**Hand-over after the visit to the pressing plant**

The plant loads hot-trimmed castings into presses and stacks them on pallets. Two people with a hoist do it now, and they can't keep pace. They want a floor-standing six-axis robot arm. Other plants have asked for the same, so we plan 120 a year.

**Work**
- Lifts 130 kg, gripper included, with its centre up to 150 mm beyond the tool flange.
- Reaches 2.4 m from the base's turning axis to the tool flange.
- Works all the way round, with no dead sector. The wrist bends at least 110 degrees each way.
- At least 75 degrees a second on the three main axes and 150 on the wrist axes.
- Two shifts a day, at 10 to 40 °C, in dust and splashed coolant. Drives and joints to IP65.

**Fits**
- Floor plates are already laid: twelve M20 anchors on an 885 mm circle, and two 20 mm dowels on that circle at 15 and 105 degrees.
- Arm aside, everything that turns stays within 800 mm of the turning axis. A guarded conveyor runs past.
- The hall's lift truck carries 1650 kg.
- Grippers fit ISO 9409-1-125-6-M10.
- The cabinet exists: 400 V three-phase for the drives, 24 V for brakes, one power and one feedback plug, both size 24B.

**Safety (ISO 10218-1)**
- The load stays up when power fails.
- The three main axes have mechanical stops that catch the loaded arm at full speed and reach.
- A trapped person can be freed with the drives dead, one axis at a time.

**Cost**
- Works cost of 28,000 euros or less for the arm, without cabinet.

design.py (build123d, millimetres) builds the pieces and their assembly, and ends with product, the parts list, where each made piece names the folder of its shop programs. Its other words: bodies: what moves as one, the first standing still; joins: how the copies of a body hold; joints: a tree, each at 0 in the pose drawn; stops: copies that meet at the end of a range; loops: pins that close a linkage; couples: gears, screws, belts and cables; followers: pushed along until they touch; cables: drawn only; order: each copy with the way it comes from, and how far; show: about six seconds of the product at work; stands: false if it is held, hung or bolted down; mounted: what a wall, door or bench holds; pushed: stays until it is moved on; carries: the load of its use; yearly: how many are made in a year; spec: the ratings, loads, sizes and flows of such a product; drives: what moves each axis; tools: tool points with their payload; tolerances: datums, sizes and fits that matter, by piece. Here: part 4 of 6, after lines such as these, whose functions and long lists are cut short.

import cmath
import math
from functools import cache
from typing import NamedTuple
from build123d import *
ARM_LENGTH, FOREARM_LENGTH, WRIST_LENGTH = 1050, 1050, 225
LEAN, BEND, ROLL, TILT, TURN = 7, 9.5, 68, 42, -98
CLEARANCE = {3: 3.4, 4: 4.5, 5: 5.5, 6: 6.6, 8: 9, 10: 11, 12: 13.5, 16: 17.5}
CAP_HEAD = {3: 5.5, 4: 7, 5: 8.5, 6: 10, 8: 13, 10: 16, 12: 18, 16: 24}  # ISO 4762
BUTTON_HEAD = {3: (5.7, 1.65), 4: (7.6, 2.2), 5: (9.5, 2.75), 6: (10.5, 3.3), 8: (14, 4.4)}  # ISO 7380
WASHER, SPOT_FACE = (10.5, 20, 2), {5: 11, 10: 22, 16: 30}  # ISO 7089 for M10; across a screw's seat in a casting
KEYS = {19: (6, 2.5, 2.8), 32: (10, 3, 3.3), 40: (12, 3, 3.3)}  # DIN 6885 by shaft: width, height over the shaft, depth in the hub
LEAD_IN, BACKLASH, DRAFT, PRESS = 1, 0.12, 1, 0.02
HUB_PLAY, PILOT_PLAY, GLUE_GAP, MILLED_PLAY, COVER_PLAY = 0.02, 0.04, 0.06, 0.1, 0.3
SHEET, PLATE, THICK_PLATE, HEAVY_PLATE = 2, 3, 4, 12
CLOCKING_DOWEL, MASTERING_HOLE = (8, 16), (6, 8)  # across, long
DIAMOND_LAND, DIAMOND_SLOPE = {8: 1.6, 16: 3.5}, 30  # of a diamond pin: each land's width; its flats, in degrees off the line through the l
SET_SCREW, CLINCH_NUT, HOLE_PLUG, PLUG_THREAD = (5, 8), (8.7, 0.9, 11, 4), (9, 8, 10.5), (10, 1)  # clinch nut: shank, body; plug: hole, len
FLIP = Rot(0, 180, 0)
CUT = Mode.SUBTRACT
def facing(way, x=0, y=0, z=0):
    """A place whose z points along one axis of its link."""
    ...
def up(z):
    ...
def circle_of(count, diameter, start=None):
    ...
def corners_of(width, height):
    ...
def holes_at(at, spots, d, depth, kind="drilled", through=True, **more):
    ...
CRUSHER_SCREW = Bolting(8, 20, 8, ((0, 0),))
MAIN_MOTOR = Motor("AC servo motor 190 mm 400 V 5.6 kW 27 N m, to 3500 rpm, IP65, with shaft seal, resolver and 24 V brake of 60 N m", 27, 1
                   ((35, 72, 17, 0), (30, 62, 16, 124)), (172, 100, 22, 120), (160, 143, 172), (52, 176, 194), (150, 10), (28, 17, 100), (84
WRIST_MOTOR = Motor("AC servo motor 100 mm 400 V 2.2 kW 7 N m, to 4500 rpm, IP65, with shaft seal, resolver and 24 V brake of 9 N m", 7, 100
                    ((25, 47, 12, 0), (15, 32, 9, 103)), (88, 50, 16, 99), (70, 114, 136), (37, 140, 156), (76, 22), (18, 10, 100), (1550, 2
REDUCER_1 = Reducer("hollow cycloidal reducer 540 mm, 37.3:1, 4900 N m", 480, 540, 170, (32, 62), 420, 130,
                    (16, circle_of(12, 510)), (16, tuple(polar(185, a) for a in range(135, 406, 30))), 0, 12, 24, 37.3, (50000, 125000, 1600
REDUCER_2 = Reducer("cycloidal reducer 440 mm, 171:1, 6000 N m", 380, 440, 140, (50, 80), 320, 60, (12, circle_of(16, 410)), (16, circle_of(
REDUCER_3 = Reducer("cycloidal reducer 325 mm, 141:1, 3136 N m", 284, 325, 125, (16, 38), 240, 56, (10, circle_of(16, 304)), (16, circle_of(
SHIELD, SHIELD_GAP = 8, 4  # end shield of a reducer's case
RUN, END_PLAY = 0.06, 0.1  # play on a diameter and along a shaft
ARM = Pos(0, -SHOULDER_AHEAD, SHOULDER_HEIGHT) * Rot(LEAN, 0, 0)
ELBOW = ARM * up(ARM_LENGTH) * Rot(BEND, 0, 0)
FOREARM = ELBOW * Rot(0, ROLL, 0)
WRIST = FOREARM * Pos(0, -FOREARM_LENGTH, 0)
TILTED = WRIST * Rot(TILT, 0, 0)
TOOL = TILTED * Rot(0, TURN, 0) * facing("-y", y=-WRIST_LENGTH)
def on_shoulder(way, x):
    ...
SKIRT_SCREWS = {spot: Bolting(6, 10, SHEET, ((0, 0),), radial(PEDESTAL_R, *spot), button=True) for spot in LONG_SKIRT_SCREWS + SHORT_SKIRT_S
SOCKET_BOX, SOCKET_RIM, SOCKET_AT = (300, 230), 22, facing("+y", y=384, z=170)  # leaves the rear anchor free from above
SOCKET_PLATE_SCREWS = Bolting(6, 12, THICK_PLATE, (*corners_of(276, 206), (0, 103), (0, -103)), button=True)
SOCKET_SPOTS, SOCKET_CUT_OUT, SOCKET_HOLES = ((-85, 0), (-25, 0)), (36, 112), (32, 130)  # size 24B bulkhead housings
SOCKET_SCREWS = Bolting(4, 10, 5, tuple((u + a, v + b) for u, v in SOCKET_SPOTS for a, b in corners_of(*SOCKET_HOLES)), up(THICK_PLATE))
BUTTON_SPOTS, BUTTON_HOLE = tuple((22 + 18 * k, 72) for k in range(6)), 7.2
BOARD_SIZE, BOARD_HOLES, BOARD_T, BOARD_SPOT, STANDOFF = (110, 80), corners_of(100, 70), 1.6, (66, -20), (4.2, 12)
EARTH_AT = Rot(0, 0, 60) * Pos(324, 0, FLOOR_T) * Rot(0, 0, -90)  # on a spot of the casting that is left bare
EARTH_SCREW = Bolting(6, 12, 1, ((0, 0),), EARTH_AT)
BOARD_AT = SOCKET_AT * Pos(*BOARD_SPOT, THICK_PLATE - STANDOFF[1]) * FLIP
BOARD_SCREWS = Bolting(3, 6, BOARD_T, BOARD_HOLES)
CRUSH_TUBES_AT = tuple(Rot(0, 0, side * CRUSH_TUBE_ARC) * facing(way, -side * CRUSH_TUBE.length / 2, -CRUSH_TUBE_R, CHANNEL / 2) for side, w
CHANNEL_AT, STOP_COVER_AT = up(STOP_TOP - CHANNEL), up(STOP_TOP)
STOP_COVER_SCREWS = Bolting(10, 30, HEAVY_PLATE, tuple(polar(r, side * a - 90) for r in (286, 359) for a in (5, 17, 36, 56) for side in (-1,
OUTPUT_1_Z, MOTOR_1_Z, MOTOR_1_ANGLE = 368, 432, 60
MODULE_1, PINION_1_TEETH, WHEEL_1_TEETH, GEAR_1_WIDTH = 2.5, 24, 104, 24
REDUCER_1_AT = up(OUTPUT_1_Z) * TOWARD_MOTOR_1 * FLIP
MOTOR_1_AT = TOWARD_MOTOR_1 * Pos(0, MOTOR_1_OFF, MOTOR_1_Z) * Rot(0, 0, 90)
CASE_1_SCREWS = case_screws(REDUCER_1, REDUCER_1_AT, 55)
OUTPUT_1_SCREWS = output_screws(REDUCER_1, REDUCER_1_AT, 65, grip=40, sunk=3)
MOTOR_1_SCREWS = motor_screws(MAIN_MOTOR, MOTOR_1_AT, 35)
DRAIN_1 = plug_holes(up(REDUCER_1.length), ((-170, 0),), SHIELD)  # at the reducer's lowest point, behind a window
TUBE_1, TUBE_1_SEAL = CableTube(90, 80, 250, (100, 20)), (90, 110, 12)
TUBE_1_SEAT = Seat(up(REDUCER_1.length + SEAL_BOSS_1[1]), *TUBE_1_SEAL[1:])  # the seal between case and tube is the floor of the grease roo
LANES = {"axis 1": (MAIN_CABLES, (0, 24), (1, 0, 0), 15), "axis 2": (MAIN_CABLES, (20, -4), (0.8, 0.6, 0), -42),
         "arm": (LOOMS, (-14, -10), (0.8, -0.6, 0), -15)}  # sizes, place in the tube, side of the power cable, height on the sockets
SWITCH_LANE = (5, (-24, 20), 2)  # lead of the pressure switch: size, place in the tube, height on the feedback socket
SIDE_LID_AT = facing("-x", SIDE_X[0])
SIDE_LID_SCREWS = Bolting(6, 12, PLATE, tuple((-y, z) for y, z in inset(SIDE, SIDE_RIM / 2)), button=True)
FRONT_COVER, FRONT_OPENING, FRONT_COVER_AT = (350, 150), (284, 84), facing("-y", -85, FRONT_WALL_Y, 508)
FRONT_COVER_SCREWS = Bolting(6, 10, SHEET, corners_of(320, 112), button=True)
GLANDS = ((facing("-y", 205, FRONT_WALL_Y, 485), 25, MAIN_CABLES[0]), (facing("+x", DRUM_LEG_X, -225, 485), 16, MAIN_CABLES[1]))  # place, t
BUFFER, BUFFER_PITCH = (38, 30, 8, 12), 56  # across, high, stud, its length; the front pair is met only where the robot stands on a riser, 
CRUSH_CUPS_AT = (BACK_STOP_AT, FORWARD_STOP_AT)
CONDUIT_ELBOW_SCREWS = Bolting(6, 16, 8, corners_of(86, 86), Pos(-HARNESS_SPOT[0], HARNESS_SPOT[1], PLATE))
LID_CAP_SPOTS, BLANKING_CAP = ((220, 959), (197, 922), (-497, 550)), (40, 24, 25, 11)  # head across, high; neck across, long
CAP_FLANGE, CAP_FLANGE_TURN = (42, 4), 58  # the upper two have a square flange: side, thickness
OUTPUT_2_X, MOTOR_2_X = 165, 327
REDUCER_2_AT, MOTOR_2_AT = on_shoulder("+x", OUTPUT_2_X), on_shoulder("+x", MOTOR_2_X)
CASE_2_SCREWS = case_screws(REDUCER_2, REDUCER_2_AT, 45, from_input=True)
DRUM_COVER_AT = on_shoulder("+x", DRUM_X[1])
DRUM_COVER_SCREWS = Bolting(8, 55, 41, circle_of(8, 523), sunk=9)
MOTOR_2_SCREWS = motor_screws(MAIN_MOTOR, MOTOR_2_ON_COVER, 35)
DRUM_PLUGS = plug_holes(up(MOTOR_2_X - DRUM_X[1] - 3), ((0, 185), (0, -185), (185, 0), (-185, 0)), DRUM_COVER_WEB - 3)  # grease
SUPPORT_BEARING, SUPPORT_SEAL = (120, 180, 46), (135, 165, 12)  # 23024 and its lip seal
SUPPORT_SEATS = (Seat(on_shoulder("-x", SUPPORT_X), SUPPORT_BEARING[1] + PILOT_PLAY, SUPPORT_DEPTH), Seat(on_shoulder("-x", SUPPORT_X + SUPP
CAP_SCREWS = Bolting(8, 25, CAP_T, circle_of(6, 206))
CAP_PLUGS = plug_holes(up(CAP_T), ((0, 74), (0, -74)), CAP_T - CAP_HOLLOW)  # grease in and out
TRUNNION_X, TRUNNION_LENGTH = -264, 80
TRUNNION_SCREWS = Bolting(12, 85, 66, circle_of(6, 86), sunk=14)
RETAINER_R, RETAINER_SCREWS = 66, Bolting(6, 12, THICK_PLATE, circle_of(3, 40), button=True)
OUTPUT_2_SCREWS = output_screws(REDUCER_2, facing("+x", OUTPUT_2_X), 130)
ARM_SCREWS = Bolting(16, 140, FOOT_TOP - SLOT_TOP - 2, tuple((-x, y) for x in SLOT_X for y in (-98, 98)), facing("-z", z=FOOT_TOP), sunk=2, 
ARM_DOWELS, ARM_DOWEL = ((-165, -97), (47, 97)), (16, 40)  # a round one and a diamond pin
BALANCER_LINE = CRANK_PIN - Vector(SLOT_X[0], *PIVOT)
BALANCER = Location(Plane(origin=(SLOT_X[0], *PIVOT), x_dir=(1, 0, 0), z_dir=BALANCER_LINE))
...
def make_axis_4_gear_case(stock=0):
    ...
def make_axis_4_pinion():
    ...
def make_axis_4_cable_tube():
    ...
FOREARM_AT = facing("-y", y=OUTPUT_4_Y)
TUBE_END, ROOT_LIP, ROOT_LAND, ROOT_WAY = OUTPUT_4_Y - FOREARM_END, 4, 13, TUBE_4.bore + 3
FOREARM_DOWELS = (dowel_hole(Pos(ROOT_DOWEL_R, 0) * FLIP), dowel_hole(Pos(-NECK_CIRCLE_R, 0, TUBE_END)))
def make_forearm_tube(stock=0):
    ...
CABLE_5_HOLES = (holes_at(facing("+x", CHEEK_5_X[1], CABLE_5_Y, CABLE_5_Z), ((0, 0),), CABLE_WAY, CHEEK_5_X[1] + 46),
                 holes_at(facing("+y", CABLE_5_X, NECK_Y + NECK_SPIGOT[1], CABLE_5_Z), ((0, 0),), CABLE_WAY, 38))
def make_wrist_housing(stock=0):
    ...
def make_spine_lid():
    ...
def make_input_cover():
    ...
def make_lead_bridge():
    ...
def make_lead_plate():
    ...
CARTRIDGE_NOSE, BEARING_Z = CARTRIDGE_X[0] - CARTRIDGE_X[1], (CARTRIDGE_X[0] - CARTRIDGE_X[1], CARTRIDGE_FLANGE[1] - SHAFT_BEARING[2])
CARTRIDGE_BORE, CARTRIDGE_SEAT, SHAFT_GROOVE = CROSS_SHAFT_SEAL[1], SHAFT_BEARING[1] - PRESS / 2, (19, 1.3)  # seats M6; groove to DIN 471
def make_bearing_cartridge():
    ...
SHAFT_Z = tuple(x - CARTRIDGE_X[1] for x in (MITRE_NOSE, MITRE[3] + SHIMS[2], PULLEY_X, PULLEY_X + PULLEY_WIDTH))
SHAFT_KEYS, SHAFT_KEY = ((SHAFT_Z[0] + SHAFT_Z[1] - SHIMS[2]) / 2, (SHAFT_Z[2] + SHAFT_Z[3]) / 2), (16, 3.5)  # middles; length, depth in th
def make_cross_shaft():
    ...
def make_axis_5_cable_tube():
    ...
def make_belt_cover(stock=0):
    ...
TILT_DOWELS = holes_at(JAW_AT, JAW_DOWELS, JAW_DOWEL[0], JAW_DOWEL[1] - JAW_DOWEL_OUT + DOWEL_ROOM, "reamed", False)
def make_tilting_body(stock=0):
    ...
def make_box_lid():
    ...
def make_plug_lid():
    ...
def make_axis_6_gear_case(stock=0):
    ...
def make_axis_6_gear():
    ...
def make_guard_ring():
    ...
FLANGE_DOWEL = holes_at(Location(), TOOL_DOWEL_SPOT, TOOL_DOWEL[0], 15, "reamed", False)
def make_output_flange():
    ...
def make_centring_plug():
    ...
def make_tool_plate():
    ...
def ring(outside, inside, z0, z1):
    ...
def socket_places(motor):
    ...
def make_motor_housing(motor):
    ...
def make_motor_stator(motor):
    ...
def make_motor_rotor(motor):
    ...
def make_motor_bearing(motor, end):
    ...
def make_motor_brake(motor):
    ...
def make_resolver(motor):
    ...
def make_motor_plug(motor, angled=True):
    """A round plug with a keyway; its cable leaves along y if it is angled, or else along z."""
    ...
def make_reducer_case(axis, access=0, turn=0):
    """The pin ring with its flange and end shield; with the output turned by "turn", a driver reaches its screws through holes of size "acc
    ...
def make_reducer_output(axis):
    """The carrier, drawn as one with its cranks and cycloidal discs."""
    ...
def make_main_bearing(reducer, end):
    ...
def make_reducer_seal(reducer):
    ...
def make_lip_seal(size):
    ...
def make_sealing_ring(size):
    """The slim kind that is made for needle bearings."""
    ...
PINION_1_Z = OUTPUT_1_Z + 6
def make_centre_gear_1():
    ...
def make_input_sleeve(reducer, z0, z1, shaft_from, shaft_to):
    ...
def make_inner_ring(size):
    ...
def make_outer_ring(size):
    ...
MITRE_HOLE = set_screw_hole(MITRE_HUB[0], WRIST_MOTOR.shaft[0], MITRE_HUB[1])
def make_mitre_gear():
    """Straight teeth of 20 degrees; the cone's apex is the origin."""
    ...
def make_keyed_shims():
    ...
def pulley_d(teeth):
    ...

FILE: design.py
def pulley_hole(teeth, shaft):
    return set_screw_hole(pulley_d(teeth), shaft, PULLEY_WIDTH / 2)


@cache
def make_pulley(teeth, shaft, flanged):
    d, rim = pulley_d(teeth), 2
    with BuildPart() as part:
        with BuildSketch():
            Circle(d / 2)
            with PolarLocations(d / 2 - 0.55, teeth):
                Circle(1.55, mode=CUT)
        extrude(amount=PULLEY_WIDTH)
        for z in (0, PULLEY_WIDTH - rim) if flanged else ():
            barrel(Location(), d + 5, z, z + rim)
        keyed_bore(shaft, 0, PULLEY_WIDTH)
        drill(pulley_hole(teeth, shaft))
    return part.part


@cache
def make_belt():
    """Drawn without its teeth. The roller presses on its back, so that radius counts as negative."""
    def on(wheel, way):
        point = wheel[0] - 1j * cmath.rect(wheel[1], way)
        return point.real, point.imag

    def loop(grown):
        small, large = (pulley_d(teeth) / 2 + grown for teeth in PULLEY_TEETH)
        wheels = ((0j, large), (complex(CROSS_SHAFT_Y), small), (complex(*TENSIONER_SPOT), grown - BELT_BACK - ROLLER[0] / 2))
        ways = [cmath.phase(b - a) - math.asin((rb - ra) / abs(b - a)) for (a, ra), (b, rb) in zip(wheels, wheels[1:] + wheels[:1])]
        edges = []
        for k, wheel in enumerate(wheels):
            wrap = (ways[k] - ways[k - 1]) % math.copysign(math.tau, wheel[1])
            edges += [Edge.make_three_point_arc(*(on(wheel, ways[k] - share * wrap) for share in (1, 0.5, 0))), Edge.make_line(on(wheel, ways[k]), on(wheels[(k + 1) % 3], ways[k]))]
        return Face(Wire(edges))

    with BuildPart() as part:
        extrude(loop(BELT_BACK), BELT_WIDTH, dir=(0, 0, 1))
        extrude(loop(0), BELT_WIDTH, dir=(0, 0, 1), mode=CUT)
    return part.part


ROLLER_Z = PULLEY_X + (PULLEY_WIDTH - ROLLER[1]) / 2 - CHEEK_5_X[1]


@cache
def make_tensioner_hub():
    """Turned by its hexagon until the belt is tight, and clamped by its screw."""
    with BuildPart() as part:
        barrel(Location(), TENSIONER_HUB, 0, TENSIONER_SCREW.grip)
        barrel(Location(), TENSIONER_HUB + 2, 0, ROLLER_Z - END_PLAY)
        hexagon(TENSIONER_HUB + 1, ROLLER_Z + ROLLER[1] + END_PLAY, TENSIONER_SCREW.grip)
        drill(TENSIONER_SCREW.clearance)
    return part.part


@cache
def make_key():
    width = KEYS[WRIST_MOTOR.shaft[0]][0]
    with BuildPart() as part:
        with BuildSketch(Plane.XZ):
            SlotOverall(SHAFT_KEY[0], width, rotation=90)
        extrude(amount=-width)
    return part.part


# ================================================================ Bought parts of the balancer
@cache
def make_rod_end():
    with BuildPart() as part:
        barrel(facing("+x"), 2 * EYE_R + 4, -12.5, 12.5)
        barrel(facing("+x"), BUSH_D + 2, -EYE_WIDTH / 2, EYE_WIDTH / 2)
        spin([(0, -ROD_END), (16, -ROD_END), (17, 1 - ROD_END), (17, -52), (12, -36), (12, -22), (0, -22)])
        block(-9, 9, 12, 32, 3 - ROD_END, 37 - ROD_END)
        for z in (12, 28):  # clamp screws
            barrel(facing("+x", 0, 25, z - ROD_END), CAP_HEAD[8], 9, 17)
        barrel(facing("+x"), PIN_D, -EYE_WIDTH, EYE_WIDTH, mode=CUT)
        barrel(Location(), ROD_THREAD[0], -ROD_END, ROD_THREAD[2] + 3 - ROD_END, mode=CUT)
    return part.part


@cache
def make_ring(inside, outside, length):
    return ring(outside, inside, 0, length)


@cache
def make_rod_bush():
    with BuildPart() as part:
        barrel(Location(), ROD_BUSH[1] + 2 * PRESS, 0, ROD_BUSH[2], ROD_BUSH[0] + PILOT_PLAY)
        barrel(Location(), BUSH_FLANGE[0], -BUSH_FLANGE[1], 0, ROD_BUSH[0] + PILOT_PLAY)
    return part.part


@cache
def make_o_ring():
    with BuildPart() as part:
        Torus(sum(O_RING) / 2, O_RING[1] / 2)
    return part.part


@cache
def make_circlip():
    r = SHAFT_GROOVE[0] / 2
    with BuildPart() as part:
        with BuildSketch():
            with Locations((0, -0.6)):
                Circle(r + 2.4)
            with Locations((2.6, r + 1.4), (-2.6, r + 1.4)):
                Circle(2.2)
                Circle(0.9, mode=CUT)
            Circle(r, mode=CUT)
            Rectangle(1.2, 20, align=(Align.CENTER, Align.MIN), mode=CUT)
        extrude(amount=1.2)
    return part.part


def hexagon(across, z0, z1):
    prism(plane_z(z0), circle_of(6, across / math.cos(math.radians(30))), z1 - z0)


PORT_STUD, HOSE_D, HOSE_BORE, HOSE_ELBOW = 12, 18, 10, (26, 44)  # stud's length; elbow's height and reach
# The hose, EN 857 2SC DN10 for 330 bar and bends of 90, is 380 long. It hangs in one bow in the plane in which the cylinder swings, at a radius of 130 or more from stop to stop.
HOSE_TURNS, HOSE_BOW = (225, 125), (-200, 214, 537)  # of the elbows in their ports; the middle of the bow


@cache
def make_accumulator():
    d, height = ACCUMULATOR
    middle = height - 20 - d / 2
    with BuildPart() as part:
        with Locations((0, 0, middle)):
            Sphere(d / 2)
        barrel(Location(), ACCUMULATOR_THREAD[0], -16, 0)
        hexagon(41, 0, 22)
        barrel(Location(), 38, 22, middle)
        barrel(Location(), 32, middle, height)
        with Locations((0, 0, middle)):
            Sphere(d / 2 - 9, mode=CUT)
        barrel(Location(), 10, -16, middle, mode=CUT)
    return part.part


@cache
def make_gauge():
    with BuildPart() as part:
        barrel(Location(), PORT[0], -PORT_STUD, 0)
        hexagon(19, 0, 26)
        spin([(0, -14), (31.5, -14, 3), (31.5, 14), (29, 14), (29, 12), (0, 12)], facing("-x", z=54))
    return part.part


SWITCH_OUTLET = (20, 40)  # reach, height


@cache
def make_pressure_switch():
    with BuildPart() as part:
        barrel(Location(), PORT[0], -PORT_STUD, 0)
        hexagon(22, 0, 12)
        spin([(0, 12), (11, 12), (11, 50, 2), (0, 50)])
        barrel(facing("+x", z=SWITCH_OUTLET[1]), 11, 0, SWITCH_OUTLET[0])
    return part.part


@cache
def make_test_coupling():
    with BuildPart() as part:
        barrel(Location(), PORT[0], -PORT_STUD, 0)
        hexagon(19, 0, 9)
        spin([(0, 9), (9, 9), (9, 36, 2), (0, 36)])
    return part.part


@cache
def make_burst_plug():
    with BuildPart() as part:
        barrel(Location(), PORT[0], -PORT_STUD, 0)
        hexagon(19, 0, 12)
        barrel(Location(), 6, 2, 12, mode=CUT)
    return part.part

@cache
def make_hose_elbow():
    height, reach = HOSE_ELBOW
    with BuildPart() as part:
        barrel(Location(), HOSE_THREAD[0], -PORT_STUD, 0)
        hexagon(24, 0, 8)
        spin([(0, 8), (11.5, 8), (11.5, height + 12, 3), (0, height + 12)])
        barrel(facing("+y", z=height), HOSE_D + 3, 0, reach)
        barrel(Location(), HOSE_BORE + 1, -PORT_STUD, height + 7, mode=CUT)
        barrel(facing("+y", z=height), HOSE_BORE, 0, reach, mode=CUT)
    return part.part


# ================================================================ Bought fittings
def hex_socket(size, top, depth):
    prism(plane_z(top), circle_of(6, {3: 2.5, 4: 3, 5: 4, 6: 5, 8: 6, 10: 8, 12: 10, 16: 14}[size] / math.cos(math.radians(30))), -depth, mode=CUT)


@cache
def make_screw(size, length, button=False):
    """ISO 4762, or ISO 7380 with a button head."""
    r, tip = size / 2, min(0.6, size / 10)
    with BuildPart() as part:
        if button:
            d, height = BUTTON_HEAD[size]
            with BuildSketch(Plane.XZ):
                with BuildLine():
                    Polyline((0.45 * size, height), (0, height), (0, -length), (r - tip, -length), (r, tip - length), (r, 0), (d / 2, 0), (d / 2, 0.15 * height))
                    RadiusArc((d / 2, 0.15 * height), (0.45 * size, height), -d * 0.6)
                make_face()
            revolve(axis=Axis.Z)
            hex_socket(size - 1 if size < 7 else 6, height, 0.6 * height)
        else:
            head = CAP_HEAD[size] / 2
            spin([(0, -length), (r - tip, -length), (r, tip - length), (r, 0), (head, 0), (head, size - tip), (head - tip, size), (0, size)])
            hex_socket(size, size, 0.55 * size)
    return part.part


@cache
def make_dowel(d, length):
    r, tip = d / 2, d / 10
    with BuildPart() as part:
        spin([(0, 0), (r - tip, 0), (r, tip), (r, length - tip), (r - tip, length), (0, length)])
    return part.part


@cache
def make_diamond_pin(d, length):
    """Its round half is pressed in. The other half bears on two lands along y, so it fixes an angle and lets the distance to the round fit, along x, scatter."""
    r, head, tip, land = (d + PRESS) / 2, (d - PILOT_PLAY) / 2, d / 10, DIAMOND_LAND[d] / 2
    shoulder = math.sqrt(head ** 2 - land ** 2)
    waist = land + shoulder * math.tan(math.radians(DIAMOND_SLOPE))
    with BuildPart() as part:
        spin([(0, 0), (r - tip, 0), (r, tip), (r, length / 2), (head, length / 2), (head, length - tip), (head - tip, length), (0, length)])
        with BuildSketch(plane_z(length / 2)):
            Polygon((waist, 0), (land, shoulder), (land, d), (d, d), (d, -d), (land, -d), (land, -shoulder), align=None)
            mirror(about=Plane.YZ)
        extrude(amount=length / 2, dir=(0, 0, 1), mode=CUT)
    return part.part


@cache
def make_tie_rod():
    return ring(TIE_ROD[0], 0, -TIE_ROD[1], 0)


@cache
def make_nut():
    with BuildPart() as part:
        hexagon(18, 0, 10.8)
        spin([(0, 10.8), (8.4, 10.8), (7.2, 14.4), (0, 14.4)])
        barrel(Location(), TIE_ROD[0], 0, 14.4, mode=CUT)
    return part.part


@cache
def make_clinch_nut():
    shank, sunk, body, height = CLINCH_NUT
    with BuildPart() as part:
        barrel(Location(), shank, -sunk, 0, CONDUIT_ELBOW_SCREWS.size)
        barrel(Location(), body, 0, height, CONDUIT_ELBOW_SCREWS.size)
    return part.part


@cache
def make_set_screw():
    r, length = SET_SCREW[0] / 2, SET_SCREW[1]
    with BuildPart() as part:
        spin([(0, -length), (r - 0.6, -length), (r, 0.6 - length), (r, 0), (0, 0)])
        hex_socket(3, 0, 3)
    return part.part


@cache
def make_grommet(d, height, cables):
    """Split, so that it goes round the cables (across, x, y); it is squeezed into a bore of d, and grips them."""
    with BuildPart() as part:
        spin([(0, -12), (d / 2 - 1, -12), (d / 2 + 0.4, -10), (d / 2 + 0.4, 0), (d / 2 + 1, 0), (d / 2 + 1, height), (0, height)])
        for size, x, y in cables:
            barrel(Pos(x, y), size, -12, height, mode=CUT)
    return part.part


@cache
def make_bridge_grommet(cables):
    neck, flange, lip = BRIDGE_GROMMET
    with BuildPart() as part:
        r = neck / 2
        spin([(0, -lip), (r - 0.5, -lip), (r + 0.8, 0), (r + 0.2, 0), (r + 0.2, SHEET), (flange / 2, SHEET), (flange / 2, SHEET + lip), (0, SHEET + lip)])
        for size, x, y in cables:
            barrel(Pos(x, y), size, -lip, SHEET + lip, mode=CUT)
    return part.part


@cache
def make_lead_socket():
    """Put through its plate from behind, with the lead already on it."""
    r, stub, (d, _, length) = WRIST_MOTOR.plug[0] / 2, WRIST_MOTOR.plug[0] / 2 - 2.5, LEAD_SOCKET_THREAD
    with BuildPart() as part:
        spin([(0, -LEAD_SOCKET_TAIL), (r - 2, -LEAD_SOCKET_TAIL), (r - 2, -3), (r, -3), (r, 0), (d / 2, 0), (d / 2, length), (stub, length), (stub, length + 10), (0, length + 10)])
        block(-1, 1, 0, stub + 1, length, length + 10)
    return part.part


@cache
def make_screw_plug():
    with BuildPart() as part:
        spin([(0, -8), (5, -8), (5, 0), (7, 0), (7, 3), (0, 3)])
        hex_socket(6, 3, 5)
    return part.part


@cache
def make_buffer(size=BUFFER, rounded=7):
    d, height, stud, length = size
    with BuildPart() as part:
        spin([(0, -length), (stud / 2, -length), (stud / 2, 0), (d / 2, 0), (d / 2 - 1, height, rounded), (0, height)])
    return part.part


@cache
def make_blanking_cap(flanged=False):
    d, height, neck, length = BLANKING_CAP
    with BuildPart() as part:
        if flanged:
            rise(Plane.XY, oblong(Plane.XY, CAP_FLANGE[0], CAP_FLANGE[0], 3), CAP_FLANGE[1])
            barrel(Location(), neck, 0, CAP_FLANGE[1], mode=CUT)
        spin([(neck / 2 - 2, -length), (neck / 2 - 0.5, -length), (neck / 2 + 0.4, 2 - length), (neck / 2 + 0.4, 0), (d / 2, 0), (d / 2, 6), (d / 2 - 3, 7), (d / 2 - 4, height, 4), (0, height), (0, height - 3),
              (neck / 2 - 2, height - 3)])
    return part.part


@cache
def make_eye_bolt():
    with BuildPart() as part:
        spin([(0, -13), (4, -13), (4, 0), (10, 0), (10, 3), (7, 7), (0, 7)])
        revolve(disc(plane_x(0), 4, (0, 4.5)), Axis((0, 0, 18.5), (0, 1, 0)))
    return part.part


@cache
def make_gland(size, cable):
    """Drawn with its seal closed on the cable."""
    r, height = size / 2 + 2.5, size + 7
    with BuildPart() as part:
        barrel(Location(), size, -10, 0)
        hexagon(2 * r, 0, 6)
        spin([(0, 6), (r - 1.5, 6), (r - 1.5, 12), (r, 12), (r, height, 3), (0, height)])
        barrel(Location(), cable, -10, height, mode=CUT)
    return part.part


LOWER_ELBOW, ENTRY_ELBOW = (CONDUIT_D, 104, 35, 100), (SMALL_CONDUIT_D, 74, 30, 60)  # conduit, flange, height, reach
JUNCTION_X, JUNCTION_HEIGHT, JUNCTION_INLET = (-65, 22), 30, -8


@cache
def make_conduit_elbow(size, spots):
    """A flanged elbow; the conduit leaves along y."""
    d, flange, height, reach = size
    out, r = facing("+y", z=height), d / 2 + d // 9
    with BuildPart() as part:
        rise(Plane.XY, oblong(Plane.XY, flange, flange, 8), 8)
        rise(Plane.XY, oblong(Plane.XY, 2 * r + 2, 2 * r + 2, 12), height + r + 1)
        fillet(part.faces().sort_by(Axis.Z)[-1].edges(), 10)
        barrel(out, 2 * r, 0, reach)
        barrel(out, d, 0, reach, mode=CUT)
        barrel(Location(), d + 1, 0, height + d / 2 + 1, mode=CUT)
        drill(holes_at(up(8), spots, CLEARANCE[6], 8))
    return part.part


@cache
def make_junction():
    """Takes the wide conduit in along z, lets the narrow one out along x, and branches into the head."""
    inlet, cross = Pos(JUNCTION_X[0], 0), facing("+x", z=JUNCTION_HEIGHT)
    with BuildPart() as part:
        rise(Plane.XY, oblong(Plane.XY, 38, 84, 6), JUNCTION_SCREWS.grip)
        barrel(Location(), JUNCTION_WAY + 9, 0, JUNCTION_HEIGHT)
        barrel(cross, SMALL_CONDUIT_D + 10, *JUNCTION_X)
        spin([(0, JUNCTION_INLET), (CONDUIT_D / 2 + 4, JUNCTION_INLET), (CONDUIT_D / 2 + 4, 60, 12), (0, 60)], inlet)
        barrel(inlet, CONDUIT_D, JUNCTION_INLET, 50, mode=CUT)
        barrel(cross, SMALL_CONDUIT_D, *JUNCTION_X, mode=CUT)
        barrel(Location(), JUNCTION_WAY, 0, JUNCTION_HEIGHT, mode=CUT)
        drill(JUNCTION_SCREWS._replace(at=Location()).clearance)
    return part.part


CLAMP_RING = (-30, 25)  # ahead of its screw, height


@cache
def make_conduit_clamp():
    hoop, r = facing("+x", 0, *CLAMP_RING), SMALL_CONDUIT_D / 2
    with BuildPart() as part:
        block(-17, 17, CLAMP_RING[0] + 12, 9, 0, CLAMP_SCREWS.grip, radius=3)
        block(-12, 12, CLAMP_RING[0], 0, 0, CLAMP_SCREWS.grip)
        barrel(hoop, 2 * r + 15, -12, 12)
        spin([(0, -12), (r + 6, -12), (r, 0, 24), (r + 6, 12), (0, 12)], hoop, CUT)  # a trumpet each way, so that the conduit's ribs slide
        drill(CLAMP_SCREWS._replace(at=Location()).clearance)
    return part.part


@cache
def make_retractor():
    """A spring reel whose cord draws the small conduit back through its holder."""
    d, height, offset = RETRACTOR
    with BuildPart() as part:
        block(-31, 31, -31, offset, 0, RETRACTOR_SCREWS.grip, radius=6)
        spin([(0, 0), (d / 2, 0), (d / 2, height, 6), (0, height)], Pos(0, offset))
        drill(RETRACTOR_SCREWS.clearance)
    return part.part


@cache
def make_conduit_collar():
    with BuildPart() as part:
        barrel(Location(), SMALL_CONDUIT_D + 10, -7, 7)
        block(-COLLAR_EYE - 4, 0, -4, 4, -7, 7, radius=3)
        barrel(Location(), SMALL_CONDUIT_D, -7, 7, mode=CUT)
    return part.part


SOCKET_TAIL, RELIEF_TAIL = 18, 50


@cache
def make_socket(k):
    """Size 24B bulkhead housing with its insert, latch pins and strain relief; k is 0 for power and 1 for feedback."""
    width, length = SOCKET_CUT_OUT
    with BuildPart() as part:
        rise(Plane.XY, oblong(Plane.XY, SOCKET_HOLES[0] + 11, SOCKET_HOLES[1] + 10, 4), SOCKET_SCREWS.grip)
        rise(Plane.XY, oblong(Plane.XY, width + 7, length + 8, 4), 29)
        rise(Plane.XY, oblong(Plane.XY, width - 2, length - 4, 2), -SOCKET_TAIL)
        block(-16, 16, -53, 29, -RELIEF_TAIL, -SOCKET_TAIL)
        block(-14, 14, -53, 29, 10 - RELIEF_TAIL, -SOCKET_TAIL, CUT)
        for sizes, *_, height in LANES.values():
            barrel(Pos(0, height), sizes[k], -RELIEF_TAIL, -SOCKET_TAIL, mode=CUT)
        if k:
            barrel(Pos(0, SWITCH_LANE[2]), SWITCH_LANE[0], -RELIEF_TAIL, -SOCKET_TAIL, mode=CUT)
        for y in (-40, 40):
            barrel(facing("+x", 0, y, 18), 6, -width / 2 - 9, width / 2 + 9)
        rise(plane_z(29), oblong(plane_z(29), width, length, 2), -14, mode=CUT)
        drill(holes_at(up(15), [(x, 7 * k - 38.5) for x in (-7, 7) for k in range(12)], 3, 10, through=False), holes_at(up(SOCKET_SCREWS.grip), corners_of(*SOCKET_HOLES), CLEARANCE[4], SOCKET_SCREWS.grip))
    return part.part


@cache
def make_earth_lug():
    with BuildPart() as part:
        barrel(Location(), 12, 0, EARTH_SCREW.grip, 6.4)
        block(-16, -5, -2.5, 2.5, 0, EARTH_SCREW.grip)
        barrel(facing("-x", z=3), 6, 9, 18)
    return part.part


@cache
def make_standoff():
    return ring(STANDOFF[0], BOARD_SCREWS.size, 0, STANDOFF[1])


BUTTON_TAIL, BUTTON_THREAD, BUTTON_NUT = 20, (7, 0.75, 9), (10, 2)  # thread, pitch, length; across flats, high


@cache
def make_button():
    d, _, length = BUTTON_THREAD
    with BuildPart() as part:
        spin([(0, -BUTTON_TAIL), (3, -BUTTON_TAIL), (3, -length), (d / 2, -length), (d / 2, 0), (5.5, 0), (5.5, 2), (3, 2), (3, 6, 1), (0, 6)])
    return part.part


@cache
def make_panel_nut(d, across, height):
    with BuildPart() as part:
        with BuildSketch():
            RegularPolygon(across / 2, 6, major_radius=False)
            Circle(d / 2, mode=CUT)
        extrude(amount=height)
    return part.part


# ================================================================ Where the copies stand
MAIN_MOTORS = (MOTOR_1_AT, MOTOR_2_AT * Rot(0, 0, -90), ARM * MOTOR_3_AT)
WRIST_MOTORS = (ELBOW * MOTOR_4_AT, WRIST * MOTOR_5_AT, TILTED * MOTOR_6_AT)
MOTORS = dict(enumerate((*((MAIN_MOTOR, at) for at in MAIN_MOTORS), *((WRIST_MOTOR, at) for at in WRIST_MOTORS)), 1))
CASES = dict(enumerate((REDUCER_1_AT, REDUCER_2_AT, ELBOW * REDUCER_3_AT, ELBOW * REDUCER_4_AT, WRIST * REDUCER_5_AT, TILTED * REDUCER_6_AT), 1))
OUTPUTS = dict(enumerate((REDUCER_1_AT, ARM * facing("+x", OUTPUT_2_X), ARM * up(ARM_LENGTH) * REDUCER_3_AT, FOREARM * REDUCER_4_AT, TILTED * REDUCER_5_AT, TOOL * up(FLANGE_BACK) * FLIP), 1))
ACCESS_2, WRIST_ACCESS = 28, 20
SLEEVE_2 = (40, REDUCER_2.length, MOTOR_2_X - OUTPUT_2_X - MAIN_MOTOR.shaft[1] - 2, REDUCER_2.length)
SLEEVE_3 = (-18, REDUCER_3.length - SHIELD - END_PLAY, -18, MOTOR_3_X - OUTPUT_3_X + MAIN_MOTOR.shaft[1] + 2)
TRUNNION_AT, SHOULDER_BEARING_AT = ARM * facing("-x", TRUNNION_X), on_shoulder("-x", TRUNNION_X - TRUNNION_SHOULDER)
CROSS_SHAFT_AT = WRIST * CARTRIDGE_AT * Rot(0, 0, 180 / MITRE[1])
BALANCER_HEAD_AT, ROD_END_AT = BALANCER * up(HEAD_Z), BALANCER * up(BALANCER_LINE.length)
ROD_AT, ROD_BUSH_AT = ROD_END_AT * up(-ROD_END - ROD_LENGTH), BALANCER_HEAD_AT * GLAND_SEAT.at * FLIP
PINS = (PIVOT_HOLE.places[0], ARM * CRANK_HOLE.places[0])
HOSE_ELBOWS = (BALANCER_HEAD_AT * HEAD_PORT.places[0] * Rot(0, 0, HOSE_TURNS[0]), VALVE_BLOCK_AT * HOSE_PORT.places[0] * Rot(0, 0, HOSE_TURNS[1]))
SOCKETS = tuple(SOCKET_AT * Pos(*spot, THICK_PLATE) for spot in SOCKET_SPOTS)
BUTTONS = tuple(SOCKET_AT * Pos(*spot, THICK_PLATE) for spot in BUTTON_SPOTS)
FLANGED_CAPS = tuple(SIDE_LID_AT * Pos(*spot, PLATE) * Rot(0, 0, CAP_FLANGE_TURN) for spot in LID_CAP_SPOTS[:2])
BLANKING_CAPS = (SIDE_LID_AT * Pos(*LID_CAP_SPOTS[2], PLATE), ELBOW * DRAIN_AT)
GREASE_ROOMS = {  # body, frame, holes
    "axis 1": ("carousel", Location(), CHAMBER_PLUGS), "axis 1 drain": ("pedestal", CASES[1], DRAIN_1),
    "axis 2": ("carousel", DRUM_COVER_AT, DRUM_PLUGS), "shoulder bearing": ("carousel", SUPPORT_SEATS[0].at, CAP_PLUGS),
    "axis 3": ("arm", ARM, FILL_3), "axis 3 drain": ("elbow", CASES[3], DRAIN_3), "axis 4": ("elbow", ELBOW, GEAR_CASE_4_PLUGS),
    "mitre gears": ("forearm", WRIST, MITRE_PLUGS), "axis 5": ("forearm", WRIST * INPUT_COVER_AT, INPUT_COVER_PLUGS), "axis 6": ("tilt", TILTED, GEAR_CASE_6_PLUGS),
}
SCREW_PLUGS = tuple((room, frame * at) for room, (_, frame, holes) in GREASE_ROOMS.items() for at in holes.places)
ROOT_PIN_AT, NECK_PIN_AT = (FOREARM * FOREARM_AT * holes.places[0] for holes in FOREARM_DOWELS)
CLOCKING_DOWELS = (ELBOW * RING_DOWEL_AT, NECK_PIN_AT)
ARM_PINS = tuple(ARM * at * up(-ARM_DOWEL[1] / 2) for at in FOOT_DOWELS.places)
ARM_PIN_LINE = Rot(0, 0, math.degrees(cmath.phase(complex(*ARM_DOWELS[1]) - complex(*ARM_DOWELS[0]))))  # the diamond pin's lands stand square to it
SWITCH_AT = VALVE_BLOCK_AT * GAUGE_PORTS.places[1]
LEAD_SOCKETS = tuple(LEAD_PLATE_AT * Pos(*spot) for spot in LEAD_SOCKET_SPOTS)
LEAD_PLUGS = tuple(at * up(LEAD_SOCKET_THREAD[2]) for at in LEAD_SOCKETS)
ARM_RIGHT, ARM_RIGHT_SLOPE = ARM_OUTLINE[3], (ARM_OUTLINE[4][0] - ARM_OUTLINE[3][0]) / (ARM_OUTLINE[4][1] - ARM_OUTLINE[3][1])
HOLE_PLUGS = (*CAROUSEL_CLAMPS.places, *(ARM * facing("+x", ARM_RIGHT[0] + ARM_RIGHT_SLOPE * (z - ARM_RIGHT[1]) - 2 * drafted(y), y, z) for y, z in FLANK_SPOTS),
              *(ELBOW * at for at in GEAR_CASE_4_CLAMPS.places), *(ARM * at for at in FRONT_PLUG_HOLES.places))
LOWER_ELBOW_AT, ENTRY_ELBOW_AT = SIDE_LID_AT * CONDUIT_ELBOW_SCREWS.at, ELBOW * ENTRY_AT * Rot(0, 0, -90)
GROMMET_HEIGHTS = (10, 15)
HARNESS_HOLES = tuple((d, x + shift * side[0], y + shift * side[1]) for sizes, (x, y), side, _ in LANES.values() for d, shift in abreast(sizes)) + ((SWITCH_LANE[0], *SWITCH_LANE[1]),)
WRIST_HOLES = tuple((d, 0, shift) for d, shift in abreast(BUNDLES, BUNDLE_GAP))
PINION_1_AT, PINION_4_AT = MOTOR_1_AT * up(PINION_1_Z - MOTOR_1_Z), WRIST_MOTORS[0] * up(GEAR_4_Y - MOTOR_4_Y)
MITRE_GEARS = (WRIST * facing("+y", y=CROSS_SHAFT_Y), CROSS_SHAFT_AT * up(-CARTRIDGE_X[1]))
PULLEYS = (CROSS_SHAFT_AT * up(SHAFT_Z[2]), WRIST * facing("+x", PULLEY_X))
GEARS_6 = (WRIST_MOTORS[2] * up(GEAR_6_Y - BOX_Y[0]), CASES[6] * up(GEAR_6_Y + WRIST_GEAR_WIDTH - OUTPUT_6_Y) * FLIP)
HUBS = {  # what a set screw holds on its shaft: place, hole
    "Axis 1 pinion-1": (PINION_1_AT, hub_hole(GEAR_1_WIDTH, MAIN_MOTOR.shaft[0], PINION_1_HUB)),
    "Axis 4 pinion-1": (PINION_4_AT, hub_hole(WRIST_GEAR_WIDTH, WRIST_MOTOR.shaft[0], PINION_4_HUB)),
    **{f"Mitre gear-{k}": (at, MITRE_HOLE) for k, at in enumerate(MITRE_GEARS, 1)},
    "Small pulley-1": (PULLEYS[0], pulley_hole(PULLEY_TEETH[0], WRIST_MOTOR.shaft[0])),
    "Large pulley-1": (PULLEYS[1], pulley_hole(PULLEY_TEETH[1], PULLEY_SEAT)),
    **{f"Axis 6 gear-{k}": (at, hub_hole(WRIST_GEAR_WIDTH, WRIST_MOTOR.shaft[0], GEAR_6_HUB)) for k, at in enumerate(GEARS_6, 1)},
}
SET_SCREWS = {hub: at * hole.places[0] * up(SET_SCREW[1] - hole.depth) for hub, (at, hole) in HUBS.items()}

# All screws but the earth screw go in with a medium threadlocker, which also seals them; the faces of covers and of grease rooms are laid in liquid gasket.
SCREWS = {  # name: body, boltings
    "Skirt screw": ("pedestal", *SKIRT_SCREWS.values()),
    "Socket plate screw": ("pedestal", SOCKET_PLATE_SCREWS.on(SOCKET_AT)),
    "Socket screw": ("pedestal", SOCKET_SCREWS.on(SOCKET_AT)),
    "Board screw": ("pedestal", BOARD_SCREWS.on(BOARD_AT)),
    "Earth screw": ("pedestal", EARTH_SCREW),
    "Stop cover screw": ("pedestal", STOP_COVER_SCREWS.on(STOP_COVER_AT)),
    "Crush tube screw": ("dog", *(CRUSHER_SCREW.on(CHANNEL_AT * at) for at in CRUSH_TUBES_AT)),
    "Axis 1 case screw": ("pedestal", CASE_1_SCREWS),
    "Axis 1 output screw": ("carousel", OUTPUT_1_SCREWS),
    "Axis 1 motor screw": ("carousel", MOTOR_1_SCREWS),
    "Axis 2 case screw": ("carousel", CASE_2_SCREWS),
    "Drum cover screw": ("carousel", DRUM_COVER_SCREWS.on(DRUM_COVER_AT)),
    "Axis 2 motor screw": ("carousel", MOTOR_2_SCREWS.on(DRUM_COVER_AT)),
    "Bearing cap screw": ("carousel", CAP_SCREWS.on(SUPPORT_SEATS[0].at)),
    "Crush cup screw": ("carousel", *(CRUSHER_SCREW.on(at) for at in CRUSH_CUPS_AT)),
    "Valve block screw": ("carousel", VALVE_SCREWS.on(VALVE_BLOCK_AT)),
    "Pivot pin screw": ("carousel", PIN_SCREWS.on(PINS[0])),
    "Side lid screw": ("carousel", SIDE_LID_SCREWS.on(SIDE_LID_AT)),
    "Front cover screw": ("carousel", FRONT_COVER_SCREWS.on(FRONT_COVER_AT)),
    "Lower elbow screw": ("carousel", CONDUIT_ELBOW_SCREWS.on(SIDE_LID_AT)),
    "Axis 2 output screw": ("arm", OUTPUT_2_SCREWS.on(ARM)),
    "Trunnion screw": ("arm", TRUNNION_SCREWS.on(TRUNNION_AT)),
    "Retainer screw": ("arm", RETAINER_SCREWS.on(TRUNNION_AT * up(TRUNNION_LENGTH))),
    "Crank pin screw": ("arm", PIN_SCREWS.on(PINS[1])),
    "Foot screw": ("arm", ARM_SCREWS.on(ARM)),
    "Axis 3 output screw": ("arm", OUTPUT_3_SCREWS.on(ARM)),
    "Axis 3 motor screw": ("arm", MOTOR_3_SCREWS.on(ARM)),
    "Head cover screw": ("arm", HEAD_COVER_SCREWS.on(ARM * HEAD_COVER_AT)),

    "Duct cover screw": ("arm", DUCT_SCREWS.on(ARM * DUCT_COVER_AT)),
    "Junction screw": ("arm", JUNCTION_SCREWS.on(ARM)),
    "Axis 3 case screw": ("elbow", CASE_3_SCREWS.on(ELBOW)),
    "Ring screw": ("elbow", RING_SCREWS.on(ELBOW)),
    "Axis 4 case screw": ("elbow", CASE_4_SCREWS.on(ELBOW)),
    "Axis 4 motor screw": ("elbow", MOTOR_4_SCREWS.on(ELBOW)),
    "Rear cover screw": ("elbow", REAR_COVER_SCREWS.on(ELBOW * REAR_COVER_AT)),
    "Entry elbow screw": ("elbow", ENTRY_SCREWS.on(ELBOW)),
    "Conduit clamp screw": ("elbow", CLAMP_SCREWS.on(ELBOW)),
    "Retractor screw": ("elbow", RETRACTOR_SCREWS.on(ELBOW * RETRACTOR_AT)),
    "Axis 4 output screw": ("forearm", OUTPUT_4_SCREWS.on(FOREARM)),
    "Neck screw": ("forearm", NECK_SCREWS.on(WRIST)),
    "Axis 5 motor screw": ("forearm", MOTOR_5_SCREWS.on(WRIST)),
    "Cartridge screw": ("forearm", CARTRIDGE_SCREWS.on(WRIST * CARTRIDGE_AT)),
    "Axis 5 case screw": ("forearm", CASE_5_SCREWS.on(WRIST)),
    "Tensioner screw": ("forearm", TENSIONER_SCREW.on(WRIST * TENSIONER_AT)),
    "Input cover screw": ("forearm", INPUT_COVER_SCREWS.on(WRIST * INPUT_COVER_AT)),
    "Lead bridge screw": ("forearm", BRIDGE_SCREWS.on(WRIST)),
    "Lead plate screw": ("forearm", LEAD_PLATE_SCREWS.on(WRIST)),
    "Belt cover screw": ("forearm", BELT_COVER_SCREWS.on(WRIST * BELT_COVER_AT)),
    "Spine lid screw": ("forearm", SPINE_LID_SCREWS.on(WRIST * SPINE_LID_AT)),
    "Axis 5 output screw": ("tilt", OUTPUT_5_SCREWS.on(TILTED)),
    "Axis 6 motor screw": ("tilt", MOTOR_6_SCREWS.on(TILTED)),
    "Jaw screw": ("tilt", JAW_SCREWS.on(TILTED)),
    "Box lid screw": ("tilt", BOX_LID_SCREWS.on(TILTED * BOX_LID_AT)),
    "Plug lid screw": ("tilt", PLUG_LID_SCREWS.on(TILTED * PLUG_LID_AT)),
    "Axis 6 case screw": ("tilt", CASE_6_SCREWS.on(TILTED)),
    "Axis 6 output screw": ("flange", OUTPUT_6_SCREWS.on(TOOL)),
    "Tool plate screw": ("flange", TOOL_SCREWS.on(TOOL)),
}


def seats_of(name):
    return [seat for bolting in SCREWS[name][1:] for seat in bolting.seats]


def screws(name):
    bolting = SCREWS[name][1]
    return [(seat, make_screw(bolting.size, bolting.length, bolting.button)) for seat in seats_of(name)]


if __name__ == "__main__":
    assembly = Compound(children=[
        Location() * make_pedestal(),  # Pedestal-1
        Location() * make_long_skirt(),  # Long skirt-1
        Location() * make_short_skirt(),  # Short skirt-1
        SOCKET_AT * make_socket_plate(),  # Socket plate-1
        BOARD_AT * make_brake_board(),  # Brake board-1
        *[SOCKET_AT * Pos(*spot, THICK_PLATE) * FLIP * make_standoff() for spot in STANDOFF_SPOTS],  # Standoff
        SOCKETS[0] * make_socket(0),  # Power socket-1
        SOCKETS[1] * make_socket(1),  # Feedback socket-1
        *[at * make_button() for at in BUTTONS],  # Brake release button
        *[at * up(-THICK_PLATE - BUTTON_NUT[1]) * make_panel_nut(BUTTON_THREAD[0], *BUTTON_NUT) for at in BUTTONS],  # Button nut
        EARTH_AT * make_earth_lug(),  # Earth lug-1
        CHANNEL_AT * make_stop_dog(),  # Stop dog-1
        *[CHANNEL_AT * at * make_crush_tube() for at in CRUSH_TUBES_AT],  # Crush tube
        STOP_COVER_AT * make_stop_cover(),  # Stop cover-1
        Location() * make_carousel(),  # Carousel-1
        up(MOTOR_1_Z) * make_axis_1_cable_tube(),  # Axis 1 cable tube-1
        CASES[1] * TUBE_1_SEAT.at * FLIP * make_lip_seal(TUBE_1_SEAL),  # Axis 1 tube seal-1
        up(MOTOR_1_Z) * make_grommet(TUBE_1.bore, GROMMET_HEIGHTS[0], HARNESS_HOLES),  # Harness grommet-1
        PINION_1_AT * make_axis_1_pinion(),  # Axis 1 pinion-1
        SIDE_LID_AT * make_side_lid(),  # Side lid-1
        *[SIDE_LID_AT * at * up(-PLATE) * FLIP * make_clinch_nut() for at in CLINCH_HOLES.places],  # Clinch nut
        FRONT_COVER_AT * make_front_cover(),  # Front cover-1
        DRUM_COVER_AT * make_drum_cover(),  # Drum cover-1
        SUPPORT_SEATS[0].at * make_bearing_cap(),  # Bearing cap-1
        SHOULDER_BEARING_AT * make_outer_ring(SUPPORT_BEARING),  # Shoulder bearing outer ring-1
        SHOULDER_BEARING_AT * make_inner_ring(SUPPORT_BEARING),  # Shoulder bearing inner ring-1
        SUPPORT_SEATS[1].at * up(-SUPPORT_SEAL[2]) * make_lip_seal(SUPPORT_SEAL),  # Shoulder seal-1
        *[at * make_screw_plug() for _, at in SCREW_PLUGS],  # Grease plug
        *[at * up(-HOLE_PLUG[1]) * make_dowel(HOLE_PLUG[2], HOLE_PLUG[1]) for at in HOLE_PLUGS],  # Hole plug
        *[at * make_buffer() for at in (*BUFFER_THREADS.places, ARM * FLANK_BUFFER_AT)],  # Buffer
        *[at * make_crush_cup() for at in CRUSH_CUPS_AT],  # Crush cup
        *[ARM * at * make_buffer(ELBOW_BUFFER, 3) for at in ELBOW_BUFFERS_AT],  # Elbow buffer
        *[at * make_blanking_cap() for at in BLANKING_CAPS],  # Blanking cap
        *[at * make_blanking_cap(True) for at in FLANGED_CAPS],  # Flanged cap
        GLANDS[0][0] * make_gland(*GLANDS[0][1:]),  # Power gland-1
        GLANDS[1][0] * make_gland(*GLANDS[1][1:]),  # Feedback gland-1
        LOWER_ELBOW_AT * make_conduit_elbow(LOWER_ELBOW, CONDUIT_ELBOW_SCREWS.spots),  # Lower conduit elbow-1
        ARM * make_foot(),  # Foot-1
        TRUNNION_AT * make_trunnion(),  # Trunnion-1
        TRUNNION_AT * up(TRUNNION_LENGTH) * make_retainer(),  # Retainer-1
        ARM * make_lower_arm(),  # Lower arm-1
        ARM_PINS[0] * make_dowel(*ARM_DOWEL),  # Arm dowel-1
        ARM_PINS[1] * ARM_PIN_LINE * make_diamond_pin(*ARM_DOWEL),  # Arm diamond pin-1
        ARM * DUCT_COVER_AT * make_duct_cover(),  # Duct cover-1
        ARM * HEAD_COVER_AT * make_head_cover(),  # Head cover-1
        ARM * JUNCTION_AT * make_junction(),  # Conduit junction-1
        BALANCER * make_balancer_base(),  # Balancer base-1
        BALANCER * facing("+x", -EYE_WIDTH / 2) * make_ring(PIN_D, BUSH_D, EYE_WIDTH),  # Eye bush-1
        BALANCER * up(BASE_Z[1] - TUBE_SUNK) * make_balancer_tube(),  # Balancer tube-1
        BALANCER_HEAD_AT * make_balancer_head(),  # Balancer head-1
        BALANCER_HEAD_AT * up(TUBE_SUNK + O_RING_GROOVE[2] / 2) * make_o_ring(),  # Tube O-ring-1
        ROD_BUSH_AT * up(GLAND_SEAT.depth - ROD_SEAL[2]) * make_ring(ROD_D - SEAL_SQUEEZE, *ROD_SEAL[1:]),  # Rod seal-1
        ROD_BUSH_AT * make_rod_bush(),  # Rod bush-1
        BALANCER_HEAD_AT * WIPER_SEAT.at * FLIP * make_ring(ROD_D - SEAL_SQUEEZE, *WIPER[1:]),  # Rod wiper-1
        *[BALANCER * Pos(*spot, BASE_Z[1] - TIE_ROD_SUNK + TIE_ROD[1]) * make_tie_rod() for spot in TIE_RODS],  # Tie rod
        *[BALANCER_HEAD_AT * Pos(*spot, HEAD_T) * make_nut() for spot in TIE_RODS],  # Tie rod nut
        ROD_AT * make_balancer_rod(),  # Balancer rod-1
        ROD_AT * up(-PISTON_T) * make_balancer_piston(),  # Balancer piston-1
        ROD_AT * up(-(PISTON_T + PISTON_SEAL[2]) / 2) * make_ring(PISTON_SEAL[0], BORE + SEAL_SQUEEZE, PISTON_SEAL[2]),  # Piston seal-1
        ROD_END_AT * make_rod_end(),  # Rod end-1
        *[at * make_balancer_pin() for at in PINS],  # Balancer pin
        VALVE_BLOCK_AT * make_valve_block(),  # Valve block-1
        VALVE_BLOCK_AT * ACCUMULATOR_PORT.places[0] * make_accumulator(),  # Accumulator-1
        VALVE_BLOCK_AT * GAUGE_PORTS.places[0] * make_gauge(),  # Pressure gauge-1
        SWITCH_AT * make_pressure_switch(),  # Pressure switch-1
        VALVE_BLOCK_AT * FILL_PORT.places[0] * make_test_coupling(),  # Filling valve-1
        VALVE_BLOCK_AT * BURST_PORT.places[0] * make_burst_plug(),  # Burst plug-1
        *[at * make_hose_elbow() for at in HOSE_ELBOWS],  # Hose elbow
        ELBOW * make_elbow_housing(),  # Elbow housing-1
        ELBOW * REAR_COVER_AT * make_rear_cover(),  # Rear cover-1
        ELBOW * EYE_BOLT_AT * make_eye_bolt(),  # Eye bolt-1
        ELBOW * CLAMP_AT * make_conduit_clamp(),  # Conduit clamp-1
        ELBOW * RETRACTOR_AT * make_retractor(),  # Retractor-1
        ELBOW * CONDUIT_COLLAR_AT * make_conduit_collar(),  # Conduit collar-1
        *[at * up(-CLOCKING_DOWEL[1] / 2) * make_dowel(*CLOCKING_DOWEL) for at in CLOCKING_DOWELS],  # Clocking dowel
        ROOT_PIN_AT * up(-CLOCKING_DOWEL[1] / 2) * make_diamond_pin(*CLOCKING_DOWEL),  # Forearm diamond pin-1
        ENTRY_ELBOW_AT * make_conduit_elbow(ENTRY_ELBOW, ENTRY_SCREWS.spots),  # Entry conduit elbow-1
        ELBOW * make_axis_4_gear_case(),  # Axis 4 gear case-1
        PINION_4_AT * make_axis_4_pinion(),  # Axis 4 pinion-1
        ELBOW * facing("+y", y=RING_Y) * make_lip_seal(ROOT_SEAL),  # Forearm seal-1
        ELBOW * facing("-y", y=MOTOR_4_Y) * make_lip_seal(TUBE_4_SEAL),  # Axis 4 tube seal-1
        FOREARM * FOREARM_AT * make_forearm_tube(),  # Forearm tube-1
        FOREARM * FOREARM_AT * up(ROOT_LAND - WEAR_SLEEVE[2]) * make_ring(*WEAR_SLEEVE),  # Wear sleeve-1
        *[at * up(-WASHER[2]) * make_ring(*WASHER) for at in seats_of("Axis 4 output screw")],  # Axis 4 output washer
        *[at * up(-WASHER[2]) * make_ring(*WASHER) for at in seats_of("Neck screw")],  # Neck washer
        FOREARM * FOREARM_AT * up(TUBE_4.head[1]) * make_axis_4_cable_tube(),  # Axis 4 cable tube-1
        WRIST * make_wrist_housing(),  # Wrist housing-1
        WRIST * SPINE_LID_AT * make_spine_lid(),  # Spine lid-1
        WRIST * CARTRIDGE_AT * make_bearing_cartridge(),  # Bearing cartridge-1
        CROSS_SHAFT_AT * make_cross_shaft(),  # Cross shaft-1
        WRIST * CARTRIDGE_AT * up(BEARING_Z[0] + SHAFT_BEARING[2] + CROSS_SHAFT_SEAL[2] + 2) * FLIP * make_lip_seal(CROSS_SHAFT_SEAL),  # Cross shaft seal-1
        *[CROSS_SHAFT_AT * up(z) * make_outer_ring(SHAFT_BEARING) for z in BEARING_Z],  # Shaft bearing outer ring
        *[CROSS_SHAFT_AT * up(z) * make_inner_ring(SHAFT_BEARING) for z in BEARING_Z],  # Shaft bearing inner ring
        *[CROSS_SHAFT_AT * Pos(0, WRIST_MOTOR.shaft[0] / 2 - SHAFT_KEY[1], z) * make_key() for z in SHAFT_KEYS],  # Key
        CROSS_SHAFT_AT * up(CARTRIDGE_FLANGE[1] + END_PLAY / 2) * make_circlip(),  # Circlip-1
        *[at * make_mitre_gear() for at in MITRE_GEARS],  # Mitre gear
        MITRE_GEARS[0] * up(MITRE[3]) * make_keyed_shims(),  # Motor shim pack-1
        MITRE_GEARS[1] * up(MITRE[3]) * make_ring(*SHIMS),  # Shaft shim pack-1
        PULLEYS[0] * make_pulley(PULLEY_TEETH[0], WRIST_MOTOR.shaft[0], True),  # Small pulley-1
        PULLEYS[1] * make_pulley(PULLEY_TEETH[1], PULLEY_SEAT, False),  # Large pulley-1
        *[at * make_set_screw() for at in SET_SCREWS.values()],  # Set screw
        WRIST * TENSIONER_AT * make_tensioner_hub(),  # Tensioner hub-1
        WRIST * TENSIONER_AT * up(ROLLER_Z) * make_ring(TENSIONER_HUB + RUN, *ROLLER),  # Tensioner roller-1
        WRIST * CABLE_5_HOLES[0].places[0] * make_grommet(CABLE_WAY, GROMMET_HEIGHTS[1], WRIST_HOLES),  # Wrist grommet-1
        WRIST * INPUT_COVER_AT * make_input_cover(),  # Input cover-1
        WRIST * INPUT_COVER_AT * up(INPUT_5_SEAL[2]) * FLIP * make_lip_seal(INPUT_5_SEAL),  # Axis 5 input seal-1
        PULLEYS[1] * up(PULLEY_WIDTH - TUBE_5_SEAL[2]) * make_sealing_ring(TUBE_5_SEAL),  # Axis 5 tube seal-1
        WRIST * BRIDGE_AT * make_lead_bridge(),  # Lead bridge-1
        WRIST * BRIDGE_AT * make_bridge_grommet(WRIST_HOLES),  # Bridge grommet-1
        *[WRIST * bolting.at * Pos(*spot) * make_ring(*SPACER) for bolting in (BRIDGE_SCREWS, LEAD_PLATE_SCREWS) for spot in bolting.spots],  # Spacer
        WRIST * LEAD_PLATE_AT * make_lead_plate(),  # Lead plate-1
        *[WRIST * at * make_lead_socket() for at in LEAD_SOCKETS],  # Lead socket
        *[WRIST * at * up(SHEET) * make_panel_nut(LEAD_SOCKET_THREAD[0], *LEAD_NUT) for at in LEAD_SOCKETS],  # Lead socket nut
        WRIST * facing("+x", PULLEY_X + (PULLEY_WIDTH - BELT_WIDTH) / 2) * make_belt(),  # Toothed belt-1
        WRIST * BELT_COVER_AT * make_belt_cover(),  # Belt cover-1
        TILTED * make_tilting_body(),  # Tilting body-1
        TILTED * facing("-x", TUBE_5_X) * make_axis_5_cable_tube(),  # Axis 5 cable tube-1
        TILTED * BOX_LID_AT * make_box_lid(),  # Box lid-1
        TILTED * PLUG_LID_AT * make_plug_lid(),  # Plug lid-1
        TILTED * make_axis_6_gear_case(),  # Axis 6 gear case-1
        *[TILTED * at * up(JAW_DOWEL_OUT - JAW_DOWEL[1]) * make_dowel(*JAW_DOWEL) for at in TILT_DOWELS.places],  # Jaw dowel
        *[at * make_axis_6_gear() for at in GEARS_6],  # Axis 6 gear
        TILTED * GUARD_AT * make_guard_ring(),  # Guard ring-1
        TOOL * make_output_flange(),  # Output flange-1
        TOOL * FLANGE_DOWEL.places[0] * up(1 - FLANGE_DOWEL.depth) * make_dowel(*TOOL_DOWEL),  # Tool dowel-1
        TOOL * make_centring_plug(),  # Centring plug-1
        TOOL * make_tool_plate(),  # Tool plate-1
        *[at * make_motor_housing(MAIN_MOTOR) for at in MAIN_MOTORS],  # Main motor housing
        *[at * make_motor_stator(MAIN_MOTOR) for at in MAIN_MOTORS],  # Main motor stator
        *[at * make_motor_rotor(MAIN_MOTOR) for at in MAIN_MOTORS],  # Main motor rotor
        *[at * make_motor_bearing(MAIN_MOTOR, 0) for at in MAIN_MOTORS],  # Main motor front bearing
        *[at * make_motor_bearing(MAIN_MOTOR, 1) for at in MAIN_MOTORS],  # Main motor rear bearing
        *[at * make_motor_brake(MAIN_MOTOR) for at in MAIN_MOTORS],  # Main motor brake
        *[at * make_resolver(MAIN_MOTOR) for at in MAIN_MOTORS],  # Main motor resolver

        *[at * make_motor_housing(WRIST_MOTOR) for at in WRIST_MOTORS],  # Wrist motor housing
        *[at * make_motor_stator(WRIST_MOTOR) for at in WRIST_MOTORS],  # Wrist motor stator
        *[at * make_motor_rotor(WRIST_MOTOR) for at in WRIST_MOTORS],  # Wrist motor rotor
        *[at * make_motor_bearing(WRIST_MOTOR, 0) for at in WRIST_MOTORS],  # Wrist motor front bearing
        *[at * make_motor_bearing(WRIST_MOTOR, 1) for at in WRIST_MOTORS],  # Wrist motor rear bearing
        *[at * make_motor_brake(WRIST_MOTOR) for at in WRIST_MOTORS],  # Wrist motor brake
        *[at * make_resolver(WRIST_MOTOR) for at in WRIST_MOTORS],  # Wrist motor resolver
        *[at * socket * make_motor_plug(MAIN_MOTOR) for at in MAIN_MOTORS for socket in socket_places(MAIN_MOTOR)],  # Main motor plug
        *[at * socket * make_motor_plug(WRIST_MOTOR) for at in WRIST_MOTORS[:2] for socket in socket_places(WRIST_MOTOR)],  # Wrist motor plug
        *[at * socket * make_motor_plug(WRIST_MOTOR, False) for at, sockets in ((WRIST_MOTORS[2], socket_places(WRIST_MOTOR)), (WRIST, LEAD_PLUGS)) for socket in sockets],  # Axis 6 motor plug
        CASES[1] * make_reducer_case(1),  # Axis 1 reducer case-1
        OUTPUTS[1] * make_reducer_output(1),  # Axis 1 reducer output-1
        CASES[1] * make_centre_gear_1(),  # Axis 1 reducer input-1
        CASES[1] * make_main_bearing(REDUCER_1, 0),  # Axis 1 reducer front bearing-1
        CASES[1] * make_main_bearing(REDUCER_1, 1),  # Axis 1 reducer rear bearing-1
        CASES[1] * make_reducer_seal(REDUCER_1),  # Axis 1 reducer seal-1
        CASES[2] * make_reducer_case(2, ACCESS_2, LEAN),  # Axis 2 reducer case-1
        OUTPUTS[2] * make_reducer_output(2),  # Axis 2 reducer output-1
        CASES[2] * Rot(0, 0, -90) * make_input_sleeve(REDUCER_2, *SLEEVE_2),  # Axis 2 reducer input-1
        CASES[2] * make_main_bearing(REDUCER_2, 0),  # Axis 2 reducer front bearing-1
        CASES[2] * make_main_bearing(REDUCER_2, 1),  # Axis 2 reducer rear bearing-1
        CASES[2] * make_reducer_seal(REDUCER_2),  # Axis 2 reducer seal-1
        CASES[3] * make_reducer_case(3),  # Axis 3 reducer case-1
        OUTPUTS[3] * make_reducer_output(3),  # Axis 3 reducer output-1
        OUTPUTS[3] * make_input_sleeve(REDUCER_3, *SLEEVE_3),  # Axis 3 reducer input-1
        CASES[3] * make_main_bearing(REDUCER_3, 0),  # Axis 3 reducer front bearing-1
        CASES[3] * make_main_bearing(REDUCER_3, 1),  # Axis 3 reducer rear bearing-1
        CASES[3] * make_reducer_seal(REDUCER_3),  # Axis 3 reducer seal-1
